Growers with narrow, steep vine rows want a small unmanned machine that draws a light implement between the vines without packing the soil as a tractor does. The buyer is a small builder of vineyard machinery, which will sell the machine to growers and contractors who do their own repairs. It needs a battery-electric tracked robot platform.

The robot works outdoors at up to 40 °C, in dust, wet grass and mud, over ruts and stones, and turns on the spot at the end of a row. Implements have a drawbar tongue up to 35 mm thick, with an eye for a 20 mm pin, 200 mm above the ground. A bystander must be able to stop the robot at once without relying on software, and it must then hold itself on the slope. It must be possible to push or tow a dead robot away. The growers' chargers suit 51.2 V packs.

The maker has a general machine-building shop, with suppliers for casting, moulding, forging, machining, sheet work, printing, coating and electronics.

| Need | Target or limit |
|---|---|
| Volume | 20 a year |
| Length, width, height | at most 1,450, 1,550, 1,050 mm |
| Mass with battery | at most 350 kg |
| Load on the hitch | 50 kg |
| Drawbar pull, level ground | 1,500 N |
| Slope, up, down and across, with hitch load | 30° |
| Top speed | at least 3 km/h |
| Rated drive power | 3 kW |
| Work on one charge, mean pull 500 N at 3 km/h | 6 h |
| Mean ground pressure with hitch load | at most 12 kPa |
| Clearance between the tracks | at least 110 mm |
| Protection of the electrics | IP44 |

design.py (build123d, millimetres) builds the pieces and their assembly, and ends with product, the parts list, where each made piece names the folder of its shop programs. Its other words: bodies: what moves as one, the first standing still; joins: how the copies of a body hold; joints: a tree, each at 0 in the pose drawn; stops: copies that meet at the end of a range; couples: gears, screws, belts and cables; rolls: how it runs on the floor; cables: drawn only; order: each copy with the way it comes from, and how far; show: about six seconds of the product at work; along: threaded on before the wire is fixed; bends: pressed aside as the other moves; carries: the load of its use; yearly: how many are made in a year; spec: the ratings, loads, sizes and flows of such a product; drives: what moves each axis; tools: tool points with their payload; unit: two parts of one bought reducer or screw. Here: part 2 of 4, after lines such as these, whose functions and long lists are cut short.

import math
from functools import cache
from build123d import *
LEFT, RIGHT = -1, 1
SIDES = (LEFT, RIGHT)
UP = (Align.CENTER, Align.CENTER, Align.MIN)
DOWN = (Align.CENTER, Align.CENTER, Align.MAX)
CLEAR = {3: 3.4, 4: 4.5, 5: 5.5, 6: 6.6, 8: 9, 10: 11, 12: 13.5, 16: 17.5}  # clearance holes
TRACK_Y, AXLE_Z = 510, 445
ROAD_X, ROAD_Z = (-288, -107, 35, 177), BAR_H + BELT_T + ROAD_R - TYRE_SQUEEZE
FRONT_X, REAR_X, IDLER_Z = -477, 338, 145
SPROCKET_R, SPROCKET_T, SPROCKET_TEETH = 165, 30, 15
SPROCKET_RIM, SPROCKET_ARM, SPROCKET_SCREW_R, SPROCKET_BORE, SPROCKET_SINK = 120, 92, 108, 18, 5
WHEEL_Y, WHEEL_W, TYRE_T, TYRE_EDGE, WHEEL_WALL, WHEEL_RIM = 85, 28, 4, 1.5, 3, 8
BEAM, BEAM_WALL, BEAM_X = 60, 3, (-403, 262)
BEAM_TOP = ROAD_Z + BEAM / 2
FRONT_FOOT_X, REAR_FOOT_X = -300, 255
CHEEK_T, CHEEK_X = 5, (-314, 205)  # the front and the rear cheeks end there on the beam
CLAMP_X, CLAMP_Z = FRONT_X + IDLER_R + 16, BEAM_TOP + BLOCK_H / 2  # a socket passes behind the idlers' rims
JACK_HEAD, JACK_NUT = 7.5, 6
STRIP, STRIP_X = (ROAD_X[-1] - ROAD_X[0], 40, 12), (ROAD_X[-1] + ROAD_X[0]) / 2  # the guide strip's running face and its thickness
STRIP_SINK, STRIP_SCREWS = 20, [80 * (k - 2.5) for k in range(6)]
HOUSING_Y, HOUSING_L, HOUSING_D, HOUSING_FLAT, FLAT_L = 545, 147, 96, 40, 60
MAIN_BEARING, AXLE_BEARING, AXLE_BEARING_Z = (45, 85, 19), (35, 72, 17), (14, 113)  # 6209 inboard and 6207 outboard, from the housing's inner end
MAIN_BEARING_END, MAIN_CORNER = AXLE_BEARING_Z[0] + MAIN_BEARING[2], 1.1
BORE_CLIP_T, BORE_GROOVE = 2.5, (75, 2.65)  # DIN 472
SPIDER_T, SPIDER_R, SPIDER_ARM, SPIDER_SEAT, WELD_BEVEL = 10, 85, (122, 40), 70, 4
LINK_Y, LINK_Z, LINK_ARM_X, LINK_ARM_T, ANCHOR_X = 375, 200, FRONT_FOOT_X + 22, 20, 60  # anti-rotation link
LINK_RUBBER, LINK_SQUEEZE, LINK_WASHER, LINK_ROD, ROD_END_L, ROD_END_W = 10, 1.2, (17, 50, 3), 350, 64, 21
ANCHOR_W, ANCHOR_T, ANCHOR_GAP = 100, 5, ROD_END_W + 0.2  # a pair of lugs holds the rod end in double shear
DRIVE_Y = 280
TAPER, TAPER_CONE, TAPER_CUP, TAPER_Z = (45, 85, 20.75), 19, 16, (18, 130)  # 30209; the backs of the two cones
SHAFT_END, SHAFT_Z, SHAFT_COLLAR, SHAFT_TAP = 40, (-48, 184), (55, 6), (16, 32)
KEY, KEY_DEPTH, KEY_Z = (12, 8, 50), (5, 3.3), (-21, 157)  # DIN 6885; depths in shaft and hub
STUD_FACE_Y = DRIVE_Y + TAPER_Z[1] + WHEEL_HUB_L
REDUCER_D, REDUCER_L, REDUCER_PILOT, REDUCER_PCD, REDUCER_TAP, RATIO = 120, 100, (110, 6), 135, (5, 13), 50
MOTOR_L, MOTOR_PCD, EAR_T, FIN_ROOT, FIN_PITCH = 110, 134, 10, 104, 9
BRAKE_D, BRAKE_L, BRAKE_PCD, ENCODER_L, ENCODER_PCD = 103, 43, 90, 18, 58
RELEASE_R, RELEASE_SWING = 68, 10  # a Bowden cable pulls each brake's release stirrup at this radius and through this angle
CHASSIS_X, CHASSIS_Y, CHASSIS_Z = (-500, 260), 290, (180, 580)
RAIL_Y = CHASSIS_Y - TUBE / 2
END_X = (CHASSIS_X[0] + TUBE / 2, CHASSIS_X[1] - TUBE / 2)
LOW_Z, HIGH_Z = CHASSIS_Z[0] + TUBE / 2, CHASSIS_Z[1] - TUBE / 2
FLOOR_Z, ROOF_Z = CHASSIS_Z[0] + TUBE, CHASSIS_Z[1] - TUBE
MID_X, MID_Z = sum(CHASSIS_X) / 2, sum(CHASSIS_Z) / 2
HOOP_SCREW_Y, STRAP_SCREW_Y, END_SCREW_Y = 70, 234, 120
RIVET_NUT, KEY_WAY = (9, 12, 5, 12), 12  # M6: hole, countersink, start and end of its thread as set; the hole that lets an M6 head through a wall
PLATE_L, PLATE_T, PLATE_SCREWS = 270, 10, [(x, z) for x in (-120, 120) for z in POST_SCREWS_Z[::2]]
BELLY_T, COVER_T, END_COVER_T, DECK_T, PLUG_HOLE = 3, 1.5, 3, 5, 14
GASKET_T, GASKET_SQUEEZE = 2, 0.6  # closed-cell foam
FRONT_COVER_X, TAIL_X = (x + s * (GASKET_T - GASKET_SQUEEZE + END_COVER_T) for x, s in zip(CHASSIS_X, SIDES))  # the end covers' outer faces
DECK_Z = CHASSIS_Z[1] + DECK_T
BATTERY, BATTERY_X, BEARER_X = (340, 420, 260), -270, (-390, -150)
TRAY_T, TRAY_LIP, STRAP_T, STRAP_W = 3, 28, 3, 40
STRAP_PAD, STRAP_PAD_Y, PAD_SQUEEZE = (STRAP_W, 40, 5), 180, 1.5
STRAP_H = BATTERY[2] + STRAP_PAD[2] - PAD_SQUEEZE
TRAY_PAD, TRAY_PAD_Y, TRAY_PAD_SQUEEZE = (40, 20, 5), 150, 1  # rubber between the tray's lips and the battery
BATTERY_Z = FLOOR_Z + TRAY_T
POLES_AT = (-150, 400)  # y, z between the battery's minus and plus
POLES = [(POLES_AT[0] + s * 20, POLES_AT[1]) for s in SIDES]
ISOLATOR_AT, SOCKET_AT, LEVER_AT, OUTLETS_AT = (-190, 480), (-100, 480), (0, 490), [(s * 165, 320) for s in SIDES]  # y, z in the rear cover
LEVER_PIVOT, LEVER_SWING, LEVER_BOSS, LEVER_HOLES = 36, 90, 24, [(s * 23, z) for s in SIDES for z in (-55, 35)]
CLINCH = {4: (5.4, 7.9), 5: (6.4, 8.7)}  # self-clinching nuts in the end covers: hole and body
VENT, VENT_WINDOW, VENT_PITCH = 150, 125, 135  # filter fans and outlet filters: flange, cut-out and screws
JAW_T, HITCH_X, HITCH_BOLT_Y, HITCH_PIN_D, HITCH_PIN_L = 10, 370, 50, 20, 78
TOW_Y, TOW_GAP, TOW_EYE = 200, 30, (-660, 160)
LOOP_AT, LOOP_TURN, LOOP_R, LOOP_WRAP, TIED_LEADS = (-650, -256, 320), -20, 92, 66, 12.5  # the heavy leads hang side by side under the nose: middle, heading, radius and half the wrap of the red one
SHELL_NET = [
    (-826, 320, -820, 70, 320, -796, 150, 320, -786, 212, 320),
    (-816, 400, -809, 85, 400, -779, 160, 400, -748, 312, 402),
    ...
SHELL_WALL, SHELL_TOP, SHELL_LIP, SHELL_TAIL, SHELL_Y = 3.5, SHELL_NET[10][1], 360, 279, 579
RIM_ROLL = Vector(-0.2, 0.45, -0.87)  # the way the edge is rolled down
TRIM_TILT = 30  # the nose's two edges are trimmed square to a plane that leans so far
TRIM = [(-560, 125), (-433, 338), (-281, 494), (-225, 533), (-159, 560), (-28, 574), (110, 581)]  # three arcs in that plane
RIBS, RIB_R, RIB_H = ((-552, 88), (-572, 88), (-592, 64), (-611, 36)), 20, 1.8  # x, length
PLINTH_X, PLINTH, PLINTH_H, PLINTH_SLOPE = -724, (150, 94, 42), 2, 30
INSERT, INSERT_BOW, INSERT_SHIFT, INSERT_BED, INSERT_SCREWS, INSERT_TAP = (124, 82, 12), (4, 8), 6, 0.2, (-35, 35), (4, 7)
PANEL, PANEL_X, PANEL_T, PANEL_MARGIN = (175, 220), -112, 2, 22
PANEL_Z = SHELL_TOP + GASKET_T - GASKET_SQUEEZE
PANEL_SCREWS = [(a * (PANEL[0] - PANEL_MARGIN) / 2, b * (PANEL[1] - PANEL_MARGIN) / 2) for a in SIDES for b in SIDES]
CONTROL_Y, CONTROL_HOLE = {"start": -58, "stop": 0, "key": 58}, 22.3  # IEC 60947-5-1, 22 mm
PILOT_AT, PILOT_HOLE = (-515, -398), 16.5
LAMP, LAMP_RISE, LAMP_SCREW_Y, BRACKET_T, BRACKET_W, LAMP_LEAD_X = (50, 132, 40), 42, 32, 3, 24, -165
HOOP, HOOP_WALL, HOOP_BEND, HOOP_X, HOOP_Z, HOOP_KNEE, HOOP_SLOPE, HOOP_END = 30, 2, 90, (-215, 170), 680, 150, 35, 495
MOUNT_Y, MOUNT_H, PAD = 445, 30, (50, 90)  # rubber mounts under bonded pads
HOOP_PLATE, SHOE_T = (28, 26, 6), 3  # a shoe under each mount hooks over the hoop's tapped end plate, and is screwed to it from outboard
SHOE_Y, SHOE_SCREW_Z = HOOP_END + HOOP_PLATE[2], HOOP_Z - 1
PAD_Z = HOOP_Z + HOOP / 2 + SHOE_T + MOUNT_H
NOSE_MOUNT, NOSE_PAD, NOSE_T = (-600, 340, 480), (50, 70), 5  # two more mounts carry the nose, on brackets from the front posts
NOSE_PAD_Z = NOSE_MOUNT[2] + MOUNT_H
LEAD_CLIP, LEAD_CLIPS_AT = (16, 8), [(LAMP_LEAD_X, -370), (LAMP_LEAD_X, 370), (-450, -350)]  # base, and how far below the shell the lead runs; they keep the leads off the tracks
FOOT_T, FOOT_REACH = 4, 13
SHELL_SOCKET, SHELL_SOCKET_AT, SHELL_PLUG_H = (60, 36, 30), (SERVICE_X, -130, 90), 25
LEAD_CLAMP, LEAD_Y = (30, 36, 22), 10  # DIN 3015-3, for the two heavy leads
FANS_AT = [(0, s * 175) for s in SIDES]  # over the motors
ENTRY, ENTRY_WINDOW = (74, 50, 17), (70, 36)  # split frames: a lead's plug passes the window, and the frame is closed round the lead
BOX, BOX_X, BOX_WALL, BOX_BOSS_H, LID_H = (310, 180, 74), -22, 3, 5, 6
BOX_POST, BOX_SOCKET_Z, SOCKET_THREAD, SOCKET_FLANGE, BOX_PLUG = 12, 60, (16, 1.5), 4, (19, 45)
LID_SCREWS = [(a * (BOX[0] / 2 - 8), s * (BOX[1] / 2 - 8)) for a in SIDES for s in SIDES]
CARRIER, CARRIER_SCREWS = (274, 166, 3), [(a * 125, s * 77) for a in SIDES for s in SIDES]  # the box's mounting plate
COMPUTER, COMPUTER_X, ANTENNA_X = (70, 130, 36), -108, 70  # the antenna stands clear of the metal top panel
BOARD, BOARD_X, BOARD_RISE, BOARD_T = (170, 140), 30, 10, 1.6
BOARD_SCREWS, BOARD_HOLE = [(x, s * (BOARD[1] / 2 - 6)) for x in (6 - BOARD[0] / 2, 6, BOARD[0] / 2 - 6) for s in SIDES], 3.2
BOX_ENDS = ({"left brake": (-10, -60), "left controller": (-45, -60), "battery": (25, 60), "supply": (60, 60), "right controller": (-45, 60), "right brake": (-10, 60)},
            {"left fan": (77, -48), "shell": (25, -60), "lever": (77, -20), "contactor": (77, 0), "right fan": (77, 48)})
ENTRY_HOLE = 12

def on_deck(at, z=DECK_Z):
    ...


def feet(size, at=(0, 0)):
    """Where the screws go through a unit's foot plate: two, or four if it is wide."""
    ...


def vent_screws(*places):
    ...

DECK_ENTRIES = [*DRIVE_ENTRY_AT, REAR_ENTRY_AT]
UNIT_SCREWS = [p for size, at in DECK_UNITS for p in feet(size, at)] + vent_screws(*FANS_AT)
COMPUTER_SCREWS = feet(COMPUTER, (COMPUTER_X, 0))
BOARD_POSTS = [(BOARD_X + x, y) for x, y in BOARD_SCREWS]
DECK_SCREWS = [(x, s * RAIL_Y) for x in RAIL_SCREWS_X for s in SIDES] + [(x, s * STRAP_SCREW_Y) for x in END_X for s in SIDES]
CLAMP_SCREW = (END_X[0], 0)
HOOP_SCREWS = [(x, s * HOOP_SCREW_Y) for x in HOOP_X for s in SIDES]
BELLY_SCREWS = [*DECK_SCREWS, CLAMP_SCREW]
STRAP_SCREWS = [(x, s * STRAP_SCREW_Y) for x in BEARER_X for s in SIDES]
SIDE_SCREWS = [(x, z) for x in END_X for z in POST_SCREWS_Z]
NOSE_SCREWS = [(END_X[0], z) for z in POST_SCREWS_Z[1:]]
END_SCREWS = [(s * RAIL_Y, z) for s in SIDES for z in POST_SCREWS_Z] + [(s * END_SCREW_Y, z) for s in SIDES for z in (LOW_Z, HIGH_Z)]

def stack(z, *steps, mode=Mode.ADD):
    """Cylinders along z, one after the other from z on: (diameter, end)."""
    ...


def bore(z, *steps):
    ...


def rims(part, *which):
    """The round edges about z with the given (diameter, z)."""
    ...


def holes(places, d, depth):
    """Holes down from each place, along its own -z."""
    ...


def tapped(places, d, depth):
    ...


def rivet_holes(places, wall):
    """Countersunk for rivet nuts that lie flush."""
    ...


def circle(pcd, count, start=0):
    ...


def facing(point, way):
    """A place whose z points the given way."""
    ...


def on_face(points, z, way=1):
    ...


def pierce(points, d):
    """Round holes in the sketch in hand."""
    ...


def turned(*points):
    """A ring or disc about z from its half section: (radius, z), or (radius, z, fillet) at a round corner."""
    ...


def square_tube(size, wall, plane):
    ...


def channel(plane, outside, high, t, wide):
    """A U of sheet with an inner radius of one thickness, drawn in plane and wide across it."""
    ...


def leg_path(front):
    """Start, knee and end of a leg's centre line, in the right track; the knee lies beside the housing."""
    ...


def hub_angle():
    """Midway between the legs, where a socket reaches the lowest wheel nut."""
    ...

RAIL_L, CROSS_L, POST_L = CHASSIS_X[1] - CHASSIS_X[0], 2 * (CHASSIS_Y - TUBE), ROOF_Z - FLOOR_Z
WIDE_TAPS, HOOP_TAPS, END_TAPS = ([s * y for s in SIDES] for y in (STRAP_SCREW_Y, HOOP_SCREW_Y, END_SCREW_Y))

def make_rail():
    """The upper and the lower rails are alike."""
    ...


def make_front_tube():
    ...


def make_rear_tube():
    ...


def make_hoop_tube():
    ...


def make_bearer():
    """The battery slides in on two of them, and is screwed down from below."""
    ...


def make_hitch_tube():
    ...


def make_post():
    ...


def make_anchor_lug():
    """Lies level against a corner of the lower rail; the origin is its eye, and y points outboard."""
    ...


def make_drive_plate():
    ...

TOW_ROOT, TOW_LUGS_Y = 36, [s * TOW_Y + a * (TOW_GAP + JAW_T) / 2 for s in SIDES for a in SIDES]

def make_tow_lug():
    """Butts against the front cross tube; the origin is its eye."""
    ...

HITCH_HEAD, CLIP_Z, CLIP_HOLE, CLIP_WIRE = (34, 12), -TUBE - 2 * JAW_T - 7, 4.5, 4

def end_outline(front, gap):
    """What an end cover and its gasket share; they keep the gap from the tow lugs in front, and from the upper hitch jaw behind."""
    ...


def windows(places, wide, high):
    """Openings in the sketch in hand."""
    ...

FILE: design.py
def end_gasket(front):
    """Lies on the posts and both cross tubes; its deeper lower side closes round lugs or jaw."""
    low = FLOOR_Z + 2 * JAW_T
    with BuildPart() as gasket:
        with BuildSketch():
            add(end_outline(front, 0))
            windows([(0, (low + ROOF_Z) / 2)], CROSS_L, ROOF_Z - low)
        extrude(amount=GASKET_T)
    return gasket.part


def make_front_gasket():
    return end_gasket(True)


def make_rear_gasket():
    return end_gasket(False)


def make_deck():
    """Roof of the chassis and cooling plate of the motor controllers."""
    with BuildPart() as deck:
        with BuildSketch():
            with Locations((MID_X, 0)):
                RectangleRounded(RAIL_L, 2 * CHASSIS_Y - 1, 8)
            pierce([*DECK_SCREWS, *HOOP_SCREWS, CLAMP_SCREW], CLEAR[6])
            windows(FANS_AT, VENT_WINDOW, VENT_WINDOW)
            windows([on_deck(at, 0) for at in DECK_ENTRIES], *ENTRY_WINDOW)
            pierce(UNIT_SCREWS, 4)
        extrude(amount=DECK_T)
    return deck.part


TRAY = (BATTERY[0] + 2 * (TRAY_PAD[2] - TRAY_PAD_SQUEEZE + TRAY_T), CROSS_L - 8)


def make_battery_tray():
    with BuildPart() as tray:
        channel(Plane.XZ, TRAY[0], TRAY_LIP, TRAY_T, TRAY[1])
        holes(on_face([(x - BATTERY_X, y) for x, y in STRAP_SCREWS], TRAY_T), CLEAR[6], TRAY_T)
    return tray.part


STRAP_SPAN = BATTERY[1] + 2 * STRAP_T + 1


def make_battery_strap():
    """A hat of sheet over the battery; z = 0 lies on the tray."""
    t, top, leg, toe = STRAP_T, STRAP_H, STRAP_SPAN / 2, TRAY[1] / 2
    with BuildPart() as strap:
        with BuildSketch(Plane.YZ) as section:
            Polygon((0, top), (leg - t, top), (leg - t, 0), (toe, 0), (toe, t), (leg, t), (leg, top + t), (0, top + t), align=None)
            for corners, r in ((((leg - t, top), (leg, t)), t), (((leg, top + t), (leg - t, 0)), 2 * t)):
                fillet([v for v in section.vertices() if (round(v.X, 3), round(v.Y, 3)) in corners], r)
            mirror(about=Plane.YZ)
        extrude(amount=STRAP_W / 2, both=True)
        rivet_holes(on_face([(0, y) for y in WIDE_TAPS], 0, -1), t)
    return strap.part


def make_strap_pad():
    with BuildPart() as pad:
        Box(*STRAP_PAD, align=UP)
    return pad.part


def make_tray_pad():
    with BuildPart() as pad:
        Box(*TRAY_PAD, align=UP)
    return pad.part


HOOP_RISE = HOOP_Z - DECK_Z - HOOP / 2
HOOP_SHOULDER = HOOP_KNEE + HOOP_RISE / math.tan(math.radians(HOOP_SLOPE))


def hoop_holes():
    """Places, diameter and depth. A screw's head passes the near wall and bears on the far one; the heads under the rubber mounts locate the shell."""
    screws, mounts = (on_face([(s * y, 0) for s in SIDES], z + HOOP / 2) for y, z in ((HOOP_SCREW_Y, 0), (MOUNT_Y, HOOP_RISE)))
    return [(screws, CLEAR[6], HOOP), (screws, KEY_WAY, HOOP_WALL), (mounts, 16, HOOP_WALL)]


def make_hoop():
    """Lies across the deck, along its own x, and reaches out under both fenders."""
    half = [(HOOP_KNEE, 0), (HOOP_SHOULDER, HOOP_RISE), (HOOP_END, HOOP_RISE)]
    with BuildPart() as hoop:
        with BuildLine(Plane.XZ) as path:
            FilletPolyline(*[(-x, z) for x, z in half[::-1]], *half, radius=HOOP_BEND)
        sweep(square_tube(HOOP, HOOP_WALL, Plane((-HOOP_END, 0, HOOP_RISE), (0, 1, 0), (1, 0, 0))), path.wire())
        for places, d, depth in hoop_holes():
            holes(places, d, depth)
    return hoop.part


def make_hoop_plate():
    with BuildPart() as plate:
        with BuildSketch():
            RectangleRounded(*HOOP_PLATE[:2], 3)
            pierce([(0, 0)], 6)
        extrude(amount=HOOP_PLATE[2])
    return plate.part


SHOE_TAIL, SHOE_DROP = 20, 28  # from the mount inboard, and from the hoop's top down


def make_mount_shoe():
    """The origin lies on the hoop, under the mount; y points outboard."""
    t, leg = SHOE_T, SHOE_Y - MOUNT_Y
    with BuildPart() as shoe:
        with BuildSketch(Plane.YZ) as section:
            Polygon((-SHOE_TAIL, 0), (leg, 0), (leg, -SHOE_DROP), (leg + t, -SHOE_DROP), (leg + t, t), (-SHOE_TAIL, t), align=None)
            for corner, r in (((leg, 0), t), ((leg + t, t), 2 * t)):
                fillet(section.vertices().sort_by_distance(corner)[0], r)
        extrude(amount=HOOP / 2, both=True)
        holes(on_face([(0, 0)], t), CLEAR[8], t)
        holes([facing((0, leg + t, SHOE_SCREW_Z - HOOP_Z - HOOP / 2), (0, 1, 0))], CLEAR[6], t)
    return shoe.part


NOSE_Y = CHASSIS_Y + COVER_T
NOSE_FLANGE = (60, NOSE_MOUNT[1] - NOSE_Y + 22)  # along x, and outboard from the side cover


def nose_web():
    """The flat part of a nose bracket, in the robot's x and z, up to where its flange is bent off."""
    (x, low), (_, high) = NOSE_SCREWS
    front, back, bend = NOSE_MOUNT[0] - NOSE_FLANGE[0] / 2, NOSE_MOUNT[0] + NOSE_FLANGE[0] / 2, NOSE_MOUNT[2] - 2 * NOSE_T
    with BuildSketch() as web:
        Polygon((x - 15, low - 15), (x + 15, low - 15), (x + 15, high + 15), (x - 15, high + 15), (back + 20, bend - NOSE_T), (back, bend - NOSE_T), (back, bend), (front, bend), (front, bend - 25), align=None)
        fillet([v for v in web.vertices() if v.X > back + 1], 8)
        pierce(NOSE_SCREWS, CLEAR[6])
    return web.sketch


def make_right_nose_bracket():
    """y = 0 lies on the side cover."""
    t, (x, y, top), (long, wide) = NOSE_T, NOSE_MOUNT, NOSE_FLANGE
    with BuildPart() as bracket:
        extrude(Plane.XZ * nose_web(), t, dir=(0, 1, 0))
        with BuildSketch(Plane.YZ.offset(x)):
            with Locations((2 * t, top - 2 * t)):
                Circle(2 * t)
                Circle(t, mode=Mode.SUBTRACT)
                Rectangle(2 * t, 2 * t, align=(Align.MAX, Align.MIN), mode=Mode.INTERSECT)
            with Locations((2 * t, top)):
                Rectangle(wide - 2 * t, t, align=(Align.MIN, Align.MAX))
        extrude(amount=long / 2, both=True)
        holes(on_face([(x, y - NOSE_Y)], top), CLEAR[8], t)
    return bracket.part


def make_left_nose_bracket():
    return mirror(make_right_nose_bracket(), Plane.XZ)


def carrier_taps():
    """The mounting plate's holes for computer and board: places and thread."""
    return [([(x - BOX_X, y) for x, y in points], d) for points, d in ((COMPUTER_SCREWS, 4), (BOARD_POSTS, 3))]


def make_mounting_plate():
    with BuildPart() as plate:
        with BuildSketch():
            RectangleRounded(*CARRIER[:2], 4)
            pierce(CARRIER_SCREWS, CLEAR[4])
            for points, d in carrier_taps():
                pierce(points, d)
        extrude(amount=CARRIER[2])
    return plate.part


def make_control_board():
    with BuildPart() as board:
        with BuildSketch():
            Rectangle(*BOARD)
            pierce(BOARD_SCREWS, BOARD_HOLE)
        extrude(amount=BOARD_T)
    return board.part


# ================================================================ Shell

def blend(points, t, slope=False):
    """The point at t of the cubic B-spline that the points guide, or its slope there."""
    points = [points[0] * 2 - points[1], *points, points[-1] * 2 - points[-2]]
    k = min(int(t), len(points) - 4)
    t, u = t - k, 1 + k - t
    weights = (-3 * u * u, 9 * t * t - 12 * t, 12 * u - 9 * u * u, 3 * t * t) if slope else (u**3, 3 * t**3 - 6 * t * t + 4, 3 * u**3 - 6 * u * u + 4, t**3)
    return sum((p * (w / 6) for p, w in zip(points[k:], weights)), Vector())


def shell_row(row):
    """The guide points from rim to rim: a crowned bonnet, its flank, the fender and the rolled edge."""
    ridge, shoulder, valley, edge = Vector(row[0], 0, row[1]), Vector(row[2:5]), Vector(row[5:8]), Vector(row[8:])
    fall = shoulder - ridge
    half = [*(ridge + Vector(fall.X * f * f, fall.Y * f, fall.Z * f * f) for f in (0.4, 0.75)), shoulder,
            *(valley + (edge - valley) * f for f in (0, 0.2, 0.55, 0.88, 1)), edge + RIM_ROLL * 32, edge + RIM_ROLL * 80]
    return [Vector(p.X, -p.Y, p.Z) for p in half[::-1]] + [ridge] + half


@cache
def skin_sections():
    """Points and normals of the outer face, three to each span of the net."""
    columns = list(zip(*map(shell_row, SHELL_NET)))
    sections = []
    for i in range(3 * len(SHELL_NET) - 2):
        row, along = ([blend(c, i / 3, slope) for c in columns] for slope in (False, True))
        sections.append([(blend(row, j / 3), blend(along, j / 3).cross(blend(row, j / 3, True)).normalized()) for j in range(3 * len(row) - 2)])
    return sections


@cache
def skin(inset):
    curves = [Edge.make_spline([p - n * inset for p, n in section], parameters=list(range(len(section)))) for section in skin_sections()]
    return Shell.make_loft([Wire([c]) for c in curves]).face()


@cache
def buck(inset):
    """All that lies under the skin, down to a flat base with flaring walls."""
    base = SHELL_NET[0][1] - 80 - inset
    edges = skin(inset).edges()
    below = lambda p: Vector(p.X + (p.X + 250) * (p.Z - base) / 3000, p.Y * (1 + (p.Z - base) / 3000), base)
    feet = [Edge.make_spline([below(e.position_at(k / 24)) for k in range(25)]) for e in edges]
    return Solid(Shell([skin(inset), *map(Face.make_surface_from_curves, edges, feet), Face(Wire(feet))])).fix()


@cache
def seat(x, y):
    """The plane that touches the shell's outside there; its x runs toward the tail."""
    point, normal = skin(0).find_intersection_points(Axis((x, y, 0), (0, 0, 1)))[0]
    normal *= math.copysign(1, normal.Z)
    return Plane(point, Vector(normal.Z, 0, -normal.X), normal)


def plinth(inset):
    """The flat pad of the nose insert; its sides run down into the bonnet."""
    top, deep = PLINTH_H - inset, 26
    with BuildPart() as pad:
        for z, grow in ((top - deep, deep / math.tan(math.radians(PLINTH_SLOPE))), (top, 0)):
            grow -= inset * math.tan(math.radians(PLINTH_SLOPE / 2))
            with BuildSketch(seat(PLINTH_X, 0).offset(z)):
                RectangleRounded(PLINTH[0] + 2 * grow, PLINTH[1] + 2 * grow, PLINTH[2] + grow)
        loft(ruled=True)
    return pad.part


def bonnet_rib(x, length, inset):
    """A shallow ridge across the bonnet: the back of a sunk rod with round ends."""
    with BuildPart() as rib:
        with BuildSketch(Plane.XY.rotated((0, 180, 0))):
            SlotCenterToCenter(length, 2 * (RIB_R - inset), rotation=90)
            split(bisect_by=Plane.YZ)
        revolve(axis=Axis.Y)
    return rib.part.moved(seat(x, 0).location * Pos(0, 0, RIB_H - RIB_R) * Rot(0, -90, 0))


@cache
def shell_form(inset):
    """The shell's outside as a solid; at an inset of its wall, the tool that it is formed on."""
    return buck(inset).fuse(plinth(inset), *[bonnet_rib(x, length, inset) for x, length in RIBS])


def trim_outline():
    with BuildSketch() as outline:
        with BuildLine():
            for k in range(0, len(TRIM) - 1, 2):
                ThreePointArc(*TRIM[k:k + 3])
            Polyline(TRIM[-1], (TRIM[-1][0], SHELL_Y + 20), (900, SHELL_Y + 20), (900, 0))
            Line(TRIM[0], (TRIM[0][0], 0))
            mirror(about=Plane.XZ)
        make_face()
    return outline.sketch


def panel_window():
    with BuildSketch() as window:
        RectangleRounded(PANEL[0] - 2 * PANEL_MARGIN, PANEL[1] - 2 * PANEL_MARGIN, 10)
    return window.sketch


def insert_place():
    return seat(PLINTH_X, 0).location * Pos(INSERT_SHIFT, 0, PLINTH_H + INSERT_BED)


def lamp_place(side):
    return seat(HOOP_X[0], side * MOUNT_Y).location


def shell_holes():
    """Place and diameter of each drilled hole."""
    return [*((insert_place() * Pos(x, 0, 0), CLEAR[4]) for x in INSERT_SCREWS), *((Pos(PANEL_X + x, y, SHELL_TOP), CLEAR[4]) for x, y in PANEL_SCREWS),
            *((lamp_place(s) * Pos(0, a * LAMP_SCREW_Y, 0), CLEAR[5]) for s in SIDES for a in SIDES), *((seat(LAMP_LEAD_X, s * MOUNT_Y).location, ENTRY_HOLE) for s in SIDES),
            (seat(*PILOT_AT).location, PILOT_HOLE)]


def make_shell():
    # The 6 mm sheet stays thickest on the deck and thins toward the skirts; drawn at its mean wall
    with BuildPart() as shell:
        with Locations((SHELL_TAIL, 0, SHELL_LIP)):
            Box(1200, 2 * SHELL_Y, 600, align=(Align.MAX, Align.CENTER, Align.MIN))
        extrude(trim_outline().moved(Rot(0, -TRIM_TILT, 0)), 1200, both=True, mode=Mode.INTERSECT)
        add(shell_form(0), mode=Mode.INTERSECT)
        add(shell_form(SHELL_WALL), mode=Mode.SUBTRACT)
        extrude(panel_window().moved(Pos(PANEL_X, 0, SHELL_TOP)), 10, both=True, mode=Mode.SUBTRACT)
        add([Solid.make_cylinder(d / 2, 10).moved(place * Pos(0, 0, -7)) for place, d in shell_holes()], mode=Mode.SUBTRACT)
    return shell.part


MOUNT_INSERT, LAMP_INSERT = (8, 13), (5, 10)  # heat-set, in holes 1 mm over their thread


def pad_screws():
    """The lamp bracket's screws, where they enter a front pad."""
    return [Pos(-HOOP_X[0], -MOUNT_Y, -PAD_Z) * lamp_place(RIGHT) * Pos(0, s * LAMP_SCREW_Y, -SHELL_WALL) for s in SIDES]


def shell_pad(at, size, high, screws=()):
    """Bonded under a fender, whose curve its top follows up to the height high; the origin lies on the rubber mount."""
    with BuildPart() as pad:
        with BuildSketch():
            RectangleRounded(*size, 8)
        extrude(amount=high)
        add(buck(SHELL_WALL).moved(Pos(-Vector(at))), mode=Mode.INTERSECT)
        holes(on_face([(0, 0)], 0, -1), MOUNT_INSERT[0] + 1, 23)
        if screws:
            holes([place * Pos(0, 0, 2) for place in screws], LAMP_INSERT[0] + 1, LAMP_INSERT[1] + 5)
    return pad.part


def make_front_pad():
    return shell_pad((HOOP_X[0], MOUNT_Y, PAD_Z), PAD, 51, pad_screws())


def make_rear_pad():
    return shell_pad((HOOP_X[1], MOUNT_Y, PAD_Z), PAD, 79)


def make_right_nose_pad():
    return shell_pad((*NOSE_MOUNT[:2], NOSE_PAD_Z), NOSE_PAD, 50)


def make_left_nose_pad():
    return mirror(make_right_nose_pad(), Plane.XZ)


def insert_outline(inset=0):
    """Its ends and its sides bow outward."""
    x, y = (size / 2 - bow for size, bow in zip(INSERT, INSERT_BOW))
    with BuildSketch() as outline:
        with BuildLine():
            for s in SIDES:
                ThreePointArc((s * x, -y), (s * INSERT[0] / 2, 0), (s * x, y))
                ThreePointArc((-x, s * y), (0, s * INSERT[1] / 2), (x, s * y))
        make_face()
        fillet(outline.vertices(), 18)
        if inset:
            offset(amount=-inset)
    return outline.sketch


INSERT_EDGE, INSERT_FIELD = 6, (10, 1)


def make_nose_insert():
    """A bright frame round a sunk field."""
    with BuildPart() as insert:
        extrude(insert_outline(), INSERT[2])
        fillet(insert.edges().group_by(Axis.Z)[-1], INSERT_EDGE)
        extrude(insert_outline(INSERT_FIELD[0]).moved(Pos(0, 0, INSERT[2])), -INSERT_FIELD[1], mode=Mode.SUBTRACT)
        tapped(on_face([(x, 0) for x in INSERT_SCREWS], 0, -1), *INSERT_TAP)
    return insert.part


def make_top_panel():
    with BuildPart() as panel:
        with BuildSketch():
            RectangleRounded(*PANEL, 3)
            pierce([(0, y) for y in CONTROL_Y.values()], CONTROL_HOLE)
            pierce(PANEL_SCREWS, CLEAR[4])
        extrude(amount=PANEL_T)
    return panel.part


def make_panel_gasket():
    with BuildPart() as gasket:
        with BuildSketch():
            RectangleRounded(*PANEL, 3)
            add(panel_window(), mode=Mode.SUBTRACT)
            pierce(PANEL_SCREWS, CLEAR[4])
        extrude(amount=GASKET_T)
    return gasket.part


BRACKET_SPAN, BRACKET_ROUND = LAMP[1] + 2 * BRACKET_T, 10


def make_lamp_bracket():
    with BuildPart() as bracket:
        channel(Plane.YZ, BRACKET_SPAN, LAMP_RISE + BRACKET_W / 2, BRACKET_T, BRACKET_W)
        fillet(bracket.edges().filter_by(Axis.Y).group_by(Axis.Z)[-1], BRACKET_ROUND)
        holes(on_face([(0, s * LAMP_SCREW_Y) for s in SIDES], BRACKET_T), CLEAR[5], BRACKET_T)
        holes([facing((0, s * BRACKET_SPAN / 2, LAMP_RISE), (0, s, 0)) for s in SIDES], CLEAR[5], BRACKET_T)
    return bracket.part


# ================================================================ Standard parts

CAP_HEAD = {3: (5.5, 2.5), 4: (7, 3), 5: (8.5, 4), 6: (10, 5), 8: (13, 6), 10: (16, 8), 12: (18, 10)}  # head, key
BUTTON_HEAD = {4: (7.6, 2.2, 2.5), 5: (9.5, 2.75, 3), 6: (10.5, 3.3, 4)}  # head, height, key
SUNK_HEAD = 13.44  # M6
HEXAGON = {4: (7, 3.2, 5, 0), 10: (16, 8.4, 11.4, 6.4), 12: (18, 10.8, 14.4, JACK_HEAD), 16: (24, 14.8, 19.6, 10)}  # across flats, nut, lock nut, bolt head


def hexagon(across, z0, z1, mode=Mode.ADD):
    with BuildSketch(Plane.XY.offset(z0)) as outline:
        RegularPolygon(across / 2, 6, major_radius=False)
    extrude(outline.sketch, z1 - z0, mode=mode)


def ring(inside, outside, length):
    with BuildPart() as part:
        stack(0, (outside, length))
        bore(0, (inside, length))
    return part.part


def cap_screw(d, length):
    with BuildPart() as screw:
        stack(-length, (d, 0), (CAP_HEAD[d][0], d))
        chamfer(rims(screw, (CAP_HEAD[d][0], d)), d / 10)
        hexagon(CAP_HEAD[d][1], 0.45 * d, d, Mode.SUBTRACT)
    return screw.part


def button_screw(d, length):
    head, high, key = BUTTON_HEAD[d]
    with BuildPart() as screw:
        stack(-length, (d, 0), (head, high))
        fillet(rims(screw, (head, high)), 0.85 * high)
        hexagon(key, 0.4 * high, high, Mode.SUBTRACT)
    return screw.part


def sunk_screw(length):
    with BuildPart() as screw:
        turned((0, 0), (SUNK_HEAD / 2, 0), (3, 3 - SUNK_HEAD / 2), (3, -length), (0, -length))
        hexagon(4, -2.6, 0, Mode.SUBTRACT)
    return screw.part


def hex_bolt(d, length):
    with BuildPart() as bolt:
        stack(-length, (d, 0))
        hexagon(HEXAGON[d][0], 0, HEXAGON[d][3])
    return bolt.part


def nut(d, across, high, collar=0, flange=0):
    with BuildPart() as part:
        hexagon(across, 0, high)
        if collar:
            stack(high, (0.9 * across, collar))
        if flange:
            stack(0, (flange, 1.5))
        bore(0, (d, max(high, collar)))
    return part.part


def lock_nut(d):
    return nut(d, *HEXAGON[d][:3])


def clinch_nut(d):
    with BuildPart() as part:
        stack(-0.9, (CLINCH[d][0], 0), (CLINCH[d][1], 2))
        bore(-0.9, (d, 2))
    return part.part


def rod(d, length):
    with BuildPart() as part:
        stack(-length, (d, 0))
    return part.part


def race(size):
    """The outside of a ball bearing's inner ring."""
    return size[0] + 0.32 * (size[1] - size[0])


def bearing_inner(size):
    return ring(size[0], race(size), size[2])


def make_main_bearing_inner_ring():
    """Its round corners clear the fillet at the axle's shoulder."""
    with BuildPart() as inner:
        add(bearing_inner(MAIN_BEARING))
        fillet(rims(inner, (MAIN_BEARING[0], 0), (MAIN_BEARING[0], MAIN_BEARING[2])), MAIN_CORNER)
    return inner.part


def bearing_outer(size):
    return ring(race(size) + 0.1, size[1], size[2])


def make_taper_cone():
    """z = 0 is the cone's back; the rollers are drawn as one ring."""
    with BuildPart() as cone:
        turned((TAPER[0] / 2, 0), (32, 0), (32, 2), (39.5, 2), (39.5, TAPER[2] - TAPER_CUP), (35.7, TAPER_CONE), (TAPER[0] / 2, TAPER_CONE))
    return cone.part


def make_taper_cup():
    with BuildPart() as cup:
        turned((39.55, TAPER[2] - TAPER_CUP), (TAPER[1] / 2, TAPER[2] - TAPER_CUP), (TAPER[1] / 2, TAPER[2]), (35.75, TAPER[2]), (35.75, TAPER_CONE))
    return cup.part


def shaft_seal(size):
    r, out, w = size[0] / 2, size[1] / 2, size[2]
    with BuildPart() as seal:
        turned((r + 2, 0), (out, 0), (out, w), (out - 3, w), (out - 3, 2.5), (r + 3, 2.5), (r + 3, w - 0.5), (r + 2, w - 0.5), (r, w - 2.5), (r, w - 3), (r + 2, 2.5))
    return seal.part


def make_circlip():
    with BuildPart() as clip:
        with BuildSketch():
            with Locations((0, 0.8)):
                Circle(19.6)
            with Locations((0, -16)):
                RectangleRounded(16, 11, 2)
            Circle(16.5, mode=Mode.SUBTRACT)
            Rectangle(5, 25, align=(Align.CENTER, Align.MAX), mode=Mode.SUBTRACT)
            pierce([(s * 5.2, -18.8) for s in SIDES], 2.5)
        extrude(amount=1.5)
    return clip.part


def make_bore_circlip():
    outer = BORE_GROOVE[0] / 2
    with BuildPart() as clip:
        with BuildSketch():
            Circle(outer)
            with Locations((0, -1.3)):
                Circle(outer - 5.1, mode=Mode.SUBTRACT)
            with Locations((0, -32.4)):
                RectangleRounded(22, 6.4, 1.3)
            Rectangle(9.6, 2 * outer, align=(Align.CENTER, Align.MAX), mode=Mode.SUBTRACT)
            pierce([(s * 7.8, -32) for s in SIDES], 3)
        extrude(amount=BORE_CLIP_T)
    return clip.part


def make_o_ring():
    with BuildPart() as o_ring:
        Torus(35, 1.5)
    return o_ring.part


def make_rivet_nut():
    # Drawn as set, but for the collar that folds out behind the wall
    hole, head, start, end = RIVET_NUT
    with BuildPart() as part:
        turned((3.6, 0), (head / 2, 0), (hole / 2, (hole - head) / 2), (hole / 2, -end), (3, -end), (3, -start), (3.6, -start))
    return part.part


def make_lead_clip():
    """Its adhesive base lies at z = 0, and the lead runs along y."""
    base, drop = LEAD_CLIP
    with BuildPart() as clip:
        Box(base, base, 2, align=DOWN)
        Box(9, 8, drop + 4.5, align=DOWN)
        holes([facing((0, 4, -drop), (0, 1, 0))], 5, 8)
    return clip.part


def make_cable_tie():
    """Drawn tight round two heavy leads that lie side by side along z."""
    with BuildPart() as tie:
        with BuildSketch():
            SlotCenterToCenter(TIED_LEADS, 15)
            with Locations((0, 9)):
                RectangleRounded(8, 5.6, 1)
                Rectangle(45, 1.2, align=(Align.MAX, Align.MIN))  # the tail
            SlotCenterToCenter(TIED_LEADS, 12.4, mode=Mode.SUBTRACT)
        extrude(amount=2.4, both=True)
    return tie.part


def make_lead_clamp():
    with BuildPart() as clamp:
        Box(*LEAD_CLAMP, align=UP)
        holes([facing((LEAD_CLAMP[0] / 2, s * LEAD_Y, LEAD_CLAMP[2] / 2), (1, 0, 0)) for s in SIDES], 12, LEAD_CLAMP[0])
        bore(0, (CLEAR[6], LEAD_CLAMP[2]))
    return clamp.part


def make_key():
    with BuildPart() as key:
        with BuildSketch():
            SlotOverall(KEY[2], KEY[0])
        extrude(amount=KEY[1])
    return key.part


def make_rod_end():
    """The eye lies about z; the M16 shank points to -x."""
    shank = lambda x: Plane((x, 0, 0), (0, 1, 0), (-1, 0, 0))
    with BuildPart() as end:
        Cylinder(19, 15)
        Cylinder(10.5, ROD_END_W)
        Box(30, 22, 15, align=(Align.MAX, Align.CENTER, Align.CENTER))
        extrude(Face(Wire.make_circle(11, shank(-30))), ROD_END_L - 30)
        with BuildSketch(shank(8 - ROD_END_L)):
            RegularPolygon(11.02, 6, major_radius=False)
        extrude(amount=8)
        Cylinder(8.01, 30, mode=Mode.SUBTRACT)
        holes([shank(-ROD_END_L).location], 16, 28)
    return end.part


def make_r_clip():
    """DIN 11024: the straight leg lies along x in the hitch pin's cross hole, and the other leg grips the pin."""
    grip, loop, bend, y = (HITCH_PIN_D + CLIP_WIRE) / 2 + 0.05, 2.4 * CLIP_WIRE, 2 * CLIP_WIRE, 3.2 * CLIP_WIRE
    x = math.sqrt((grip + bend) ** 2 - y**2)
    heel = -x - math.sqrt((bend + loop) ** 2 - (y - loop) ** 2)
    f, g, tip = loop / (loop + bend), grip / (grip + bend), 76 + heel - loop
    with BuildPart() as clip:
        with BuildLine() as wire:
            arc = Line((tip, 0), (heel, 0))
            for end in ((heel - f * (x + heel), loop + f * (y - loop)), (-g * x, g * y), (g * x, g * y), (x + 0.77 * bend, y - 0.64 * bend)):
                arc = TangentArc(arc @ 1, end, tangent=arc % 1)
        with BuildSketch(Plane.YZ.offset(tip)):
            Circle(CLIP_WIRE / 2)
        sweep(path=wire.line)
    return clip.part


def grommet(hole, inside, panel):
    """z = 0 is the panel's front; the lip behind it is a cone, which is pushed through."""
    waist, flange, lip, way = hole / 2, hole / 2 + 2.5, hole / 2 + (2.5 if hole > 15 else 1), inside / 2
    with BuildPart() as part:
        turned((way, 2), (flange, 2, 1), (flange, 0), (waist, 0), (waist, -panel), (lip, -panel), (waist - 1, -panel - 3), (way, -panel - 3))
    return part.part


def make_belly_plug():
    return grommet(PLUG_HOLE, 0, BELLY_T)


def make_rubber_mount():
    """Tapped below, with a stud on top."""
    with BuildPart() as mount:
        stack(0, (30, MOUNT_H), (8, MOUNT_H + 20))
        bore(0, (8, 8))
    return mount.part


def heat_insert(d, length):
    with BuildPart() as part:
        stack(-length, (d + 1, 0))
        bore(-length, (d, 0))
    return part.part


def make_standoff():
    with BuildPart() as post:
        hexagon(5.5, 0, BOARD_RISE)
        stack(-6, (3, 0))
        bore(BOARD_RISE, (3, BOARD_RISE - 6))
    return post.part


# ================================================================ Bought units

MOTOR_Z = -REDUCER_L
BRAKE_Z = MOTOR_Z - MOTOR_L
ENCODER_Z = BRAKE_Z - BRAKE_L

BARREL_L, CONTACT_DEPTH = 13, 47
LEAD_Z = REDUCER_D / 2 + 4  # of the motor's sockets, from its axis


def ears(z, pcd, count, size):
    with Locations(*[Rot(0, 0, 45 + 360 * k / count) * Pos(pcd / 2 - 4, 0, z) for k in range(count)]):
        Box(20, *size, align=UP)


def keyway(z0, z1, w, to, mode):
    with Locations((0, 0, z0)):
        Box(to, w, z1 - z0, align=(Align.MIN, Align.CENTER, Align.MIN), mode=mode)


def make_reducer_case():
    with BuildPart() as case:
        stack(MOTOR_Z, (REDUCER_D, -EAR_T), (146, 0), (REDUCER_PILOT[0] - 0.03, REDUCER_PILOT[1]))
        ears(MOTOR_Z, MOTOR_PCD, 4, (16, EAR_T))
        bore(MOTOR_Z, (80, MOTOR_Z + 4), (40.1, -60), (90.1, -6), (60.1, REDUCER_PILOT[1]))
        holes(on_face(circle(REDUCER_PCD, 8, 22.5), 0), CLEAR[5], EAR_T)
        holes(on_face(circle(MOTOR_PCD, 4, 45), MOTOR_Z, -1), 5, EAR_T)
    return case.part


def make_reducer_output():
    """The planet carrier, with its keyed hollow shaft."""
    with BuildPart() as output:
        stack(-59.9, (90, -6.1), (60, REDUCER_PILOT[1] - 1))
        bore(REDUCER_PILOT[1], (SHAFT_END, SHAFT_Z[0] - 2))
        keyway(SHAFT_Z[0] - 2, REDUCER_PILOT[1], KEY[0], SHAFT_END / 2 + KEY_DEPTH[1], Mode.SUBTRACT)
    return output.part


def make_reducer_input():
    with BuildPart() as sun:
        stack(MOTOR_Z + 5, (40, -60.2))
        bore(MOTOR_Z, (19, MOTOR_Z + 36))
        keyway(MOTOR_Z, MOTOR_Z + 36, 6, 12.3, Mode.SUBTRACT)
    return sun.part


def make_motor_stator():
    with BuildPart() as stator:
        stack(BRAKE_Z, (REDUCER_D, MOTOR_Z), (79.97, MOTOR_Z + 3))
        with Locations(*[(0, 0, BRAKE_Z + 14 + FIN_PITCH * k) for k in range(9)]):
            add(ring(FIN_ROOT, REDUCER_D + 2, FIN_PITCH - 3), mode=Mode.SUBTRACT)  # between the cooling fins
        ears(MOTOR_Z - EAR_T, MOTOR_PCD, 4, (16, EAR_T))
        with Locations(*[(0, s * (LEAD_Z - 3), MOTOR_Z - MOTOR_L / 2) for s in SIDES]):
            Box(28, 24, 50)  # sockets for phases and Hall sensors, above and below
        bore(BRAKE_Z, (20.1, BRAKE_Z + 14), (71, MOTOR_Z - 14), (20.1, MOTOR_Z + 3))
        holes(on_face(circle(MOTOR_PCD, 4, 45), MOTOR_Z), CLEAR[5], EAR_T)
        holes(on_face(circle(BRAKE_PCD, 3), BRAKE_Z, -1), 5, 10)
    return stator.part


def make_motor_rotor():
    with BuildPart() as rotor:
        stack(ENCODER_Z - 10, (14, BRAKE_Z), (20, BRAKE_Z + 14.1), (70, MOTOR_Z - 14.1), (20, MOTOR_Z + 5), (19, MOTOR_Z + 35))
        keyway(MOTOR_Z + 8, MOTOR_Z + 33, 6, 12, Mode.ADD)
        keyway(BRAKE_Z - 18, BRAKE_Z - 2, 5, 9, Mode.ADD)
    return rotor.part


STIRRUP_Z, STIRRUP_R, CASING_Z = ENCODER_Z + 14, BRAKE_D / 2 + 3, BRAKE_Z - 6


def make_brake_body():
    with BuildPart() as brake:
        stack(ENCODER_Z, (BRAKE_D, BRAKE_Z))
        with Locations((0, 0, STIRRUP_Z)):
            Cylinder(3, 2 * STIRRUP_R + 10, rotation=(90, 0, 0))  # the stirrup's pivots
        with Locations((0, 0, CASING_Z)):
            Box(RELEASE_R + 6, 12, BRAKE_Z - CASING_Z, align=(Align.MIN, Align.CENTER, Align.MIN))  # the Bowden casing's seat
        holes(on_face([(RELEASE_R, 0)], BRAKE_Z), 6.5, BRAKE_Z - CASING_Z)
        bore(BRAKE_Z, (78, BRAKE_Z - 7.2), (31, BRAKE_Z - 20.2), (20, ENCODER_Z))
        holes(on_face(circle(BRAKE_PCD, 3), BRAKE_Z), 5.3, BRAKE_L)
        holes(on_face(circle(ENCODER_PCD, 2, 90), ENCODER_Z, -1), 3, 8)
    return brake.part


def make_brake_stirrup():
    """The hand release: pulled toward the motor, it draws the armature off the disc."""
    with BuildPart() as stirrup:
        with BuildSketch(Plane.XY.offset(STIRRUP_Z)):
            Circle(STIRRUP_R + 4)
            Rectangle(RELEASE_R + 6, 12, align=(Align.MIN, Align.CENTER))
            Circle(STIRRUP_R, mode=Mode.SUBTRACT)
            split(bisect_by=Plane.YZ.offset(-7))
        extrude(amount=5, both=True)
        with Locations((0, 0, STIRRUP_Z)):
            Cylinder(3.05, 2 * STIRRUP_R + 10, rotation=(90, 0, 0), mode=Mode.SUBTRACT)
    return stirrup.part


def make_brake_disc():
    with BuildPart() as disc:
        stack(BRAKE_Z - 20, (30, BRAKE_Z - 7.1), (77, BRAKE_Z - 0.1))
        bore(BRAKE_Z, (14, BRAKE_Z - 20))
        keyway(BRAKE_Z - 20, BRAKE_Z, 5, 9.3, Mode.SUBTRACT)
    return disc.part


def make_encoder():
    with BuildPart() as encoder:
        stack(ENCODER_Z - ENCODER_L, (48, ENCODER_Z - 3), (68, ENCODER_Z))
        bore(ENCODER_Z, (15, ENCODER_Z - 11))
        holes(on_face(circle(ENCODER_PCD, 2, 90), ENCODER_Z), CLEAR[3], 3)
    return encoder.part


def make_battery():
    with BuildPart() as battery:
        Box(*BATTERY, align=UP)
        fillet(battery.edges(), 5)
        with Locations(*[facing((-BATTERY[0] / 2, y, z - BATTERY_Z), (-1, 0, 0)) for y, z in POLES]):
            Cylinder(13, 15, align=UP)  # keyed power sockets
    return battery.part


def deck_unit(size, fins=0):
    """A cased unit on a foot plate."""
    with BuildPart() as unit:
        Box(*size, align=UP)
        fillet(unit.edges().filter_by(Axis.Z), 5)
        if fins:
            with Locations(*[(0, (k - (fins - 1) / 2) * 9, size[2]) for k in range(fins)]):
                Box(size[0], 4, 8, align=DOWN, mode=Mode.SUBTRACT)
        Box(size[0] + 2 * FOOT_REACH, size[1], FOOT_T, align=UP)
        holes(on_face(feet(size), FOOT_T), CLEAR[4], FOOT_T)
    return unit.part


def entry_frame(leads):
    """With a slit rubber insert for each lead."""
    with BuildPart() as frame:
        add(deck_unit(ENTRY))
        for x, y, d in leads.values():
            holes(on_face([(x, y)], ENTRY[2]), d, ENTRY[2])
    return frame.part


def vent(deep, high):
    """A louvred cowl over a filter mat, on a sealed flange that lies on z = 0; what lies behind it goes through the cut-out."""
    inside = VENT_WINDOW - 1
    with BuildPart() as unit:
        for size, length in ((VENT, FOOT_T), (inside, high), (inside, -deep)):
            with BuildSketch():
                RectangleRounded(size, size, 6)
            extrude(amount=length)
        with Locations(*[(0, 14 * (k - 3.5), high) for k in range(8)]):
            Box(inside - 12, 9, high - FOOT_T, align=DOWN, mode=Mode.SUBTRACT)
        bore(0, (inside - 8, -deep))
        holes(on_face(vent_screws((0, 0)), FOOT_T), CLEAR[4], FOOT_T)
    return unit.part


FAN_DEEP, FAN_HIGH = 55, 28


def make_filter_fan():
    # The impeller turns inside the bought unit and is left out
    with BuildPart() as fan:
        add(vent(FAN_DEEP, FAN_HIGH))
        stack(-FAN_DEEP, (45, -FAN_DEEP + 38))
        with Locations(*[Pos(0, 0, -FAN_DEEP) * Rot(0, 0, turn) for turn in (0, 90)]):
            Box(VENT_WINDOW - 5, 6, 4, align=UP)  # the motor's struts
    return fan.part


def make_outlet_filter():
    return vent(16, 14)


def make_release_lever():
    """The base of the brakes' release lever: z = 0 lies on the rear cover, y points up, and the cables come in through its boss."""
    with BuildPart() as base:
        with BuildSketch():
            with Locations((0, -10)):
                RectangleRounded(60, 110, 6)
        extrude(amount=FOOT_T)
        with Locations(*[(s * 13, 0, 0) for s in SIDES]):
            Box(5, 36, LEVER_PIVOT + 24, align=UP)
        with Locations((0, 0, LEVER_PIVOT)):
            Cylinder(5, 26, rotation=(0, 90, 0))
        with Locations((0, 13, LEVER_PIVOT + 20)):
            Box(26, 10, 8)  # stop and latch, with the brakes free
        with Locations((0, -38, 0)):
            Box(24, 16, LEVER_PIVOT - 8, align=UP)  # stop and limit switch, with the brakes on
        stack(-END_COVER_T - 10, (LEVER_BOSS, 0))
        holes(on_face([(s * 5, 0) for s in SIDES], FOOT_T), 6.5, FOOT_T + END_COVER_T + 10)
        holes(on_face(LEVER_HOLES, FOOT_T), CLEAR[5], FOOT_T)
    return base.part


LEVER_HUB = 14


def make_release_handle():
    """Hangs down while the brakes work, and is pulled up level to free them."""
    with BuildPart() as handle:
        with BuildSketch(Plane.YZ):
            with Locations((0, LEVER_PIVOT)):
                Circle(LEVER_HUB)
                RectangleRounded(150, 16, 6, align=(Align.MAX, Align.CENTER))
                Circle(5.05, mode=Mode.SUBTRACT)
        extrude(amount=10, both=True)
    return handle.part


def box_sockets():
    """The control box's sockets by name: their places on its walls."""
    return {name: facing((s * BOX[0] / 2, 25 * (k - (len(end) - 1) / 2), BOX_SOCKET_Z), (s, 0, 0)) for s, end in zip(SIDES, BOX_ENDS) for k, name in enumerate(end)}


def box_taps():
    """For the lid's screws and the mounting plate's: places, thread and depth."""
    return [(on_face(LID_SCREWS, BOX[2]), 4, 14), (on_face(CARRIER_SCREWS, BOX_WALL + BOX_BOSS_H), 4, 6)]


def make_control_box():
    with BuildPart() as box:
        add(deck_unit(BOX))
        with BuildSketch(Plane.XY.offset(BOX_WALL)):
            Rectangle(BOX[0] - 2 * BOX_WALL, BOX[1] - 2 * BOX_WALL)
            with GridLocations(BOX[0] - 2 * BOX_WALL, BOX[1] - 2 * BOX_WALL, 2, 2):
                RectangleRounded(2 * BOX_POST, 2 * BOX_POST, 4, mode=Mode.SUBTRACT)
        extrude(amount=BOX[2], mode=Mode.SUBTRACT)
        with Locations(*on_face(CARRIER_SCREWS, BOX_WALL)):
            Cylinder(6, BOX_BOSS_H, align=UP)
        holes(box_sockets().values(), SOCKET_THREAD[0] + 0.2, BOX_WALL)
        for places, d, depth in box_taps():
            holes(places, d, depth)
    return box.part


def make_control_lid():
    """With its seal in its rim."""
    with BuildPart() as lid:
        with BuildSketch():
            RectangleRounded(*BOX[:2], 5)
            pierce([(ANTENNA_X - BOX_X, 0)], 12.5)
            pierce(LID_SCREWS, CLEAR[4])
        extrude(amount=LID_H)
        Box(BOX[0] - 2 * BOX_POST, BOX[1] - 2 * BOX_POST - 8, LID_H - BOX_WALL, align=UP, mode=Mode.SUBTRACT)
    return lid.part


def make_box_plug():
    """z = 0 lies on its socket's flange."""
    with BuildPart() as plug:
        stack(0, (BOX_PLUG[0], 30), (13, BOX_PLUG[1]))
        chamfer(rims(plug, (BOX_PLUG[0], 30)), 2)
    return plug.part


def make_shell_plug():
    with BuildPart() as plug:
        Box(*SHELL_SOCKET[:2], SHELL_PLUG_H, align=UP)
        fillet(plug.edges().filter_by(Axis.Z), 5)
    return plug.part


def make_antenna():
    with BuildPart() as antenna:
        stack(-12, (12, 0), (80, 24))
        fillet(rims(antenna, (80, 24)), 14)
    return antenna.part


def panel_body(collar, barrel, behind=None):
    """A device for a round panel hole: collar (diameter, height) in front, a threaded barrel, and its fixed contacts (x, y, depth), if it has any."""
    with BuildPart() as body:
        stack(-BARREL_L, (barrel, 0), collar)
        chamfer(rims(body, collar), 1)
        if behind:
            with Locations((0, 0, -BARREL_L)):
                Box(*behind, align=DOWN)
    return body.part


def contact_blocks(count):
    """They clip onto a 22 mm control once its nut is on."""
    with BuildPart() as contacts:
        with Locations((0, 0, -BARREL_L)):
            Box(29.5, 29.5, 6, align=DOWN)
            Box(10 * count, 38, CONTACT_DEPTH - BARREL_L, align=DOWN)
    return contacts.part


def make_isolator():
    """Stands behind the rear cover, whose outer face is z = 0."""
    with BuildPart() as switch:
        stack(-END_COVER_T, (22, 11))
        with Locations((0, 0, -END_COVER_T)):
            Box(60, 60, 64, align=DOWN)
        bore(0, (10, 11))
    return switch.part


def knob(z, stem, head, round_off):
    with BuildPart() as part:
        stack(z, stem, head)
        fillet(rims(part, head), round_off)
    return part.part


def make_key_grip():
    with BuildPart() as grip:
        stack(11, (34, 20))
        fillet(rims(grip, (34, 20)), 4)
        with Locations((0, 0, 20)):
            Box(26, 6, 8, align=UP)
    return grip.part


def make_isolator_knob():
    with BuildPart() as handle:
        add(make_key_grip())
        stack(1, (10, 11))
    return handle.part


def make_pilot_lamp():
    with BuildPart() as lamp:
        stack(-25, (14, -BARREL_L), (16, 0), (22, 4))
        fillet(rims(lamp, (22, 4)), 3)
    return lamp.part


LENS = (LAMP[1] - 14, LAMP[2] - 12, 4)


def make_lamp_housing():
    """Shines toward -x; the origin is its pivot."""
    deep, long, high = LAMP
    with BuildPart() as housing:
        with BuildSketch(Plane.XZ) as section:
            Polygon((-deep / 2, -high / 2), (0, -high / 2), (deep / 2, -high / 4), (deep / 2, high / 4), (0, high / 2), (-deep / 2, high / 2), align=None)
            fillet(section.vertices(), 4)
        extrude(amount=long / 2, both=True)
        with Locations(*[(deep / 2, s * (10 + 10 * k), 0) for s in SIDES for k in range(5)]):
            Box(24, 5, high, mode=Mode.SUBTRACT)  # cooling fins
        with BuildSketch(Plane.YZ.offset(-deep / 2)):
            RectangleRounded(*LENS[:2], 5)
        extrude(amount=LENS[2], mode=Mode.SUBTRACT)
        holes([facing((0, s * long / 2, 0), (0, s, 0)) for s in SIDES], 5, 10)
    return housing.part


def make_lamp_lens():
    with BuildPart() as lens:
        with BuildSketch(Plane.YZ.offset(-LAMP[0] / 2)):
            RectangleRounded(*LENS[:2], 5)
        extrude(amount=LENS[2])
        with Locations(*[facing((-LAMP[0] / 2, (k - 2.5) * 19, 0), (1, 0, 0)) for k in range(6)]):
            Cone(8.5, 3, 3, align=UP, mode=Mode.SUBTRACT)
    return lens.part


# ================================================================ Places

def outboard(side, x, y, z, turn=0):
    """A place at the distance y from the middle on that side, whose z points outboard and whose x is turned up from the robot's x."""
    return Plane((x, side * y, z), (math.cos(math.radians(turn)), 0, math.sin(math.radians(turn))), (0, side, 0)).location


def upright(x, y, z):
    """For plates that stand lengthwise: their x is the robot's x, their y is up."""
    return Plane((x, y, z), (1, 0, 0), (0, -1, 0)).location


def crosswise(x, y, z, side=1):
    """For plates that stand across: their x is the robot's y, their y is up."""
    return Plane((x, y, z), (0, side, 0), (side, 0, 0)).location


def both(y, turn=0):
    """On the sprocket axis, left and right."""
    return [outboard(s, 0, y, AXLE_Z, turn) for s in SIDES]


def round_about(places, pcd, count, start=0, z=0, way=1):
    return [p * q for p in places for q in on_face(circle(pcd, count, start), z, way)]


def leg_place(side, front):
    start, knee, end = (Vector(p.X, side * p.Y, p.Z) for p in leg_path(front))
    return Plane(start, knee - start, (knee - start).cross(end - knee)).location


def foot_place(side, front):
    if front:
        return Plane((FRONT_FOOT_X, side * TRACK_Y, BEAM_TOP + BEAM / 2), (0, 1, 0) if side == RIGHT else (0, 0, 1), (1, 0, 0)).location
    return Pos(REAR_FOOT_X, side * TRACK_Y, BEAM_TOP) * Rot(0, 0, 90 if side == RIGHT else 180)


def on_link(x, way):
    return [facing((x, s * LINK_Y, LINK_Z), (way, 0, 0)) for s in SIDES]


def lamp_pivot(side):
    return Pos((lamp_place(side) * Pos(0, 0, LAMP_RISE)).position)


def on_panel(control, z=0):
    return Pos(PANEL_X, CONTROL_Y[control], PANEL_Z + PANEL_T + z)


def on_tail(at, z=0):
    return crosswise(TAIL_X + z, *at)


def on_nose(at, z=0):
    return crosswise(FRONT_COVER_X - z, *at, -1)


def on_loop(angle, r):
    """A place on the leads' loop under the nose, whose x points away from its middle and whose z runs along the leads."""
    return Pos(LOOP_AT) * Rot(0, 0, LOOP_TURN) * Rot(0, 90 - angle, 0) * Pos(r, 0, 0)


def clip_place(at):
    return seat(*at).offset(-SHELL_WALL - 0.1).location


HUB = hub_angle()
STATIONS = [(x, ROAD_Z) for x in ROAD_X] + [(FRONT_X, IDLER_Z), (REAR_X, IDLER_Z)]
WHEELS = [(s, x, z, face) for row in (STATIONS[:4], STATIONS[4:]) for s in SIDES for x, z in row for face in SIDES]  # road wheels, then idlers
ROAD_WHEELS = 4 * len(ROAD_X)
WHEEL_PLACES = [outboard(face, x, face * s * TRACK_Y + WHEEL_Y, z) for s, x, z, face in WHEELS]
LINK_SEAT = LINK_ARM_T / 2 + LINK_RUBBER - LINK_SQUEEZE
MOUNTS = [(x, s * MOUNT_Y) for x in HOOP_X for s in SIDES]
NOSE_MOUNTS = [(NOSE_MOUNT[0], s * NOSE_MOUNT[1]) for s in SIDES]
ON_BOX = Pos(BOX_X, 0, DECK_Z)
TOW_SPAN = TOW_GAP / 2 + JAW_T
STRIP_PLACES = [(STRIP_X + x, s * TRACK_Y) for s in SIDES for x in STRIP_SCREWS]


def chassis_nuts():
    """The chassis's rivet nuts, face by face: the way out of the face, and the places."""
    return [((0, 0, -1), on_face(BELLY_SCREWS, CHASSIS_Z[0], -1)), ((0, 0, 1), on_face([*DECK_SCREWS, *HOOP_SCREWS, CLAMP_SCREW], CHASSIS_Z[1])),
            *(((0, s, 0), [outboard(s, x, CHASSIS_Y, z) for x, z in SIDE_SCREWS]) for s in SIDES),
            *(((s, 0, 0), [facing((x, y, z), (s, 0, 0)) for y, z in END_SCREWS]) for x, s in zip(CHASSIS_X, SIDES))]


def copies(piece, places):
    return [place * piece for place in places]


def shifted(places, z):
    return [p * Pos(0, 0, z) for p in places]


if __name__ == "__main__":
    drive, spindle = both(DRIVE_Y), both(DRIVE_Y, HUB)
    cones = [p * q for p in spindle for q in (Pos(0, 0, TAPER_Z[0]), Pos(0, 0, TAPER_Z[1]) * Rot(180, 0, 0))]
    main_bearings, axle_bearings = (both(HOUSING_Y + z) for z in AXLE_BEARING_Z)
    sprocket_screws = round_about(both(STUD_FACE_Y + SPIDER_T + SPROCKET_T - SPROCKET_SINK, HUB), 2 * SPROCKET_SCREW_R, 4)
    clamps = [outboard(s, CLAMP_X, TRACK_Y + BEAM / 2 + CHEEK_T, CLAMP_Z) for s in SIDES]
    hitch_bolts = [Pos(END_X[1], s * HITCH_BOLT_Y, FLOOR_Z + JAW_T) for s in SIDES]
    tow_bolts = [outboard(s, TOW_EYE[0], TOW_Y + TOW_SPAN, TOW_EYE[1]) for s in SIDES]
    panel_screws = [Pos(PANEL_X + x, y, PANEL_Z + PANEL_T) for x, y in PANEL_SCREWS]
    under_panel = [Pos(PANEL_X + x, y, SHELL_TOP - SHELL_WALL) * Rot(180, 0, 0) for x, y in PANEL_SCREWS]
    under_insert = [insert_place() * Pos(x, 0, -SHELL_WALL - INSERT_BED) * Rot(180, 0, 0) for x in INSERT_SCREWS]
    hoop_ends = [(x, s) for x in HOOP_X for s in SIDES]
    mounts = on_face(MOUNTS, PAD_Z - MOUNT_H) + on_face(NOSE_MOUNTS, NOSE_MOUNT[2])
    anchors = [Pos(ANCHOR_X, s * LINK_Y, LINK_Z) for s in SIDES]
    cover_screws = [*map(on_nose, feet(ENTRY, POLES_AT)), *map(on_tail, vent_screws(*OUTLETS_AT))]
    sockets = [ON_BOX * place for place in box_sockets().values()]
    flip = Rot(180, 0, 0)
    assembly = Compound(children=[
        *copies(make_rail(), [Pos(MID_X, s * RAIL_Y, z) * Rot(turn, 0, 0) for z, turn in ((LOW_Z, 180), (HIGH_Z, 0)) for s in SIDES]),  # Rail
        *copies(make_front_tube(), [Pos(END_X[0], 0, z) * Rot(0, 0, 90) * Rot(0, turn, 0) for z, turn in ((LOW_Z, 180), (HIGH_Z, 0))]),  # Front tube
        *copies(make_bearer(), [Pos(x, 0, LOW_Z) * Rot(0, 0, 90) for x in BEARER_X]),  # Bearer
        *copies(make_hoop_tube(), [Pos(x, 0, HIGH_Z) * Rot(0, 0, 90) for x in HOOP_X]),  # Hoop tube
        Pos(END_X[1], 0, LOW_Z) * Rot(0, 0, 90) * flip * make_hitch_tube(),  # Hitch tube-1
        Pos(END_X[1], 0, HIGH_Z) * Rot(0, 0, -90) * make_rear_tube(),  # Rear tube-1
        *copies(make_post(), [Pos(x, s * RAIL_Y, MID_Z) * Rot(0, 0, turn) * Rot(0, 90, 0) for x, s, turn in zip(2 * END_X, (LEFT, LEFT, RIGHT, RIGHT), (180, 270, 90, 0))]),  # Post
        *copies(make_drive_plate(), [upright(0, s * (CHASSIS_Y - PLATE_T / 2), AXLE_Z) for s in SIDES]),  # Drive plate
        *copies(make_anchor_lug(), [p * Rot(0, 0, 90 - 90 * s) * Pos(0, 0, a * (ANCHOR_GAP + ANCHOR_T) / 2) for s, p in zip(SIDES, anchors) for a in SIDES]),  # Anchor lug
        *copies(make_tow_lug(), [upright(TOW_EYE[0], y, TOW_EYE[1]) for y in TOW_LUGS_Y]),  # Tow lug
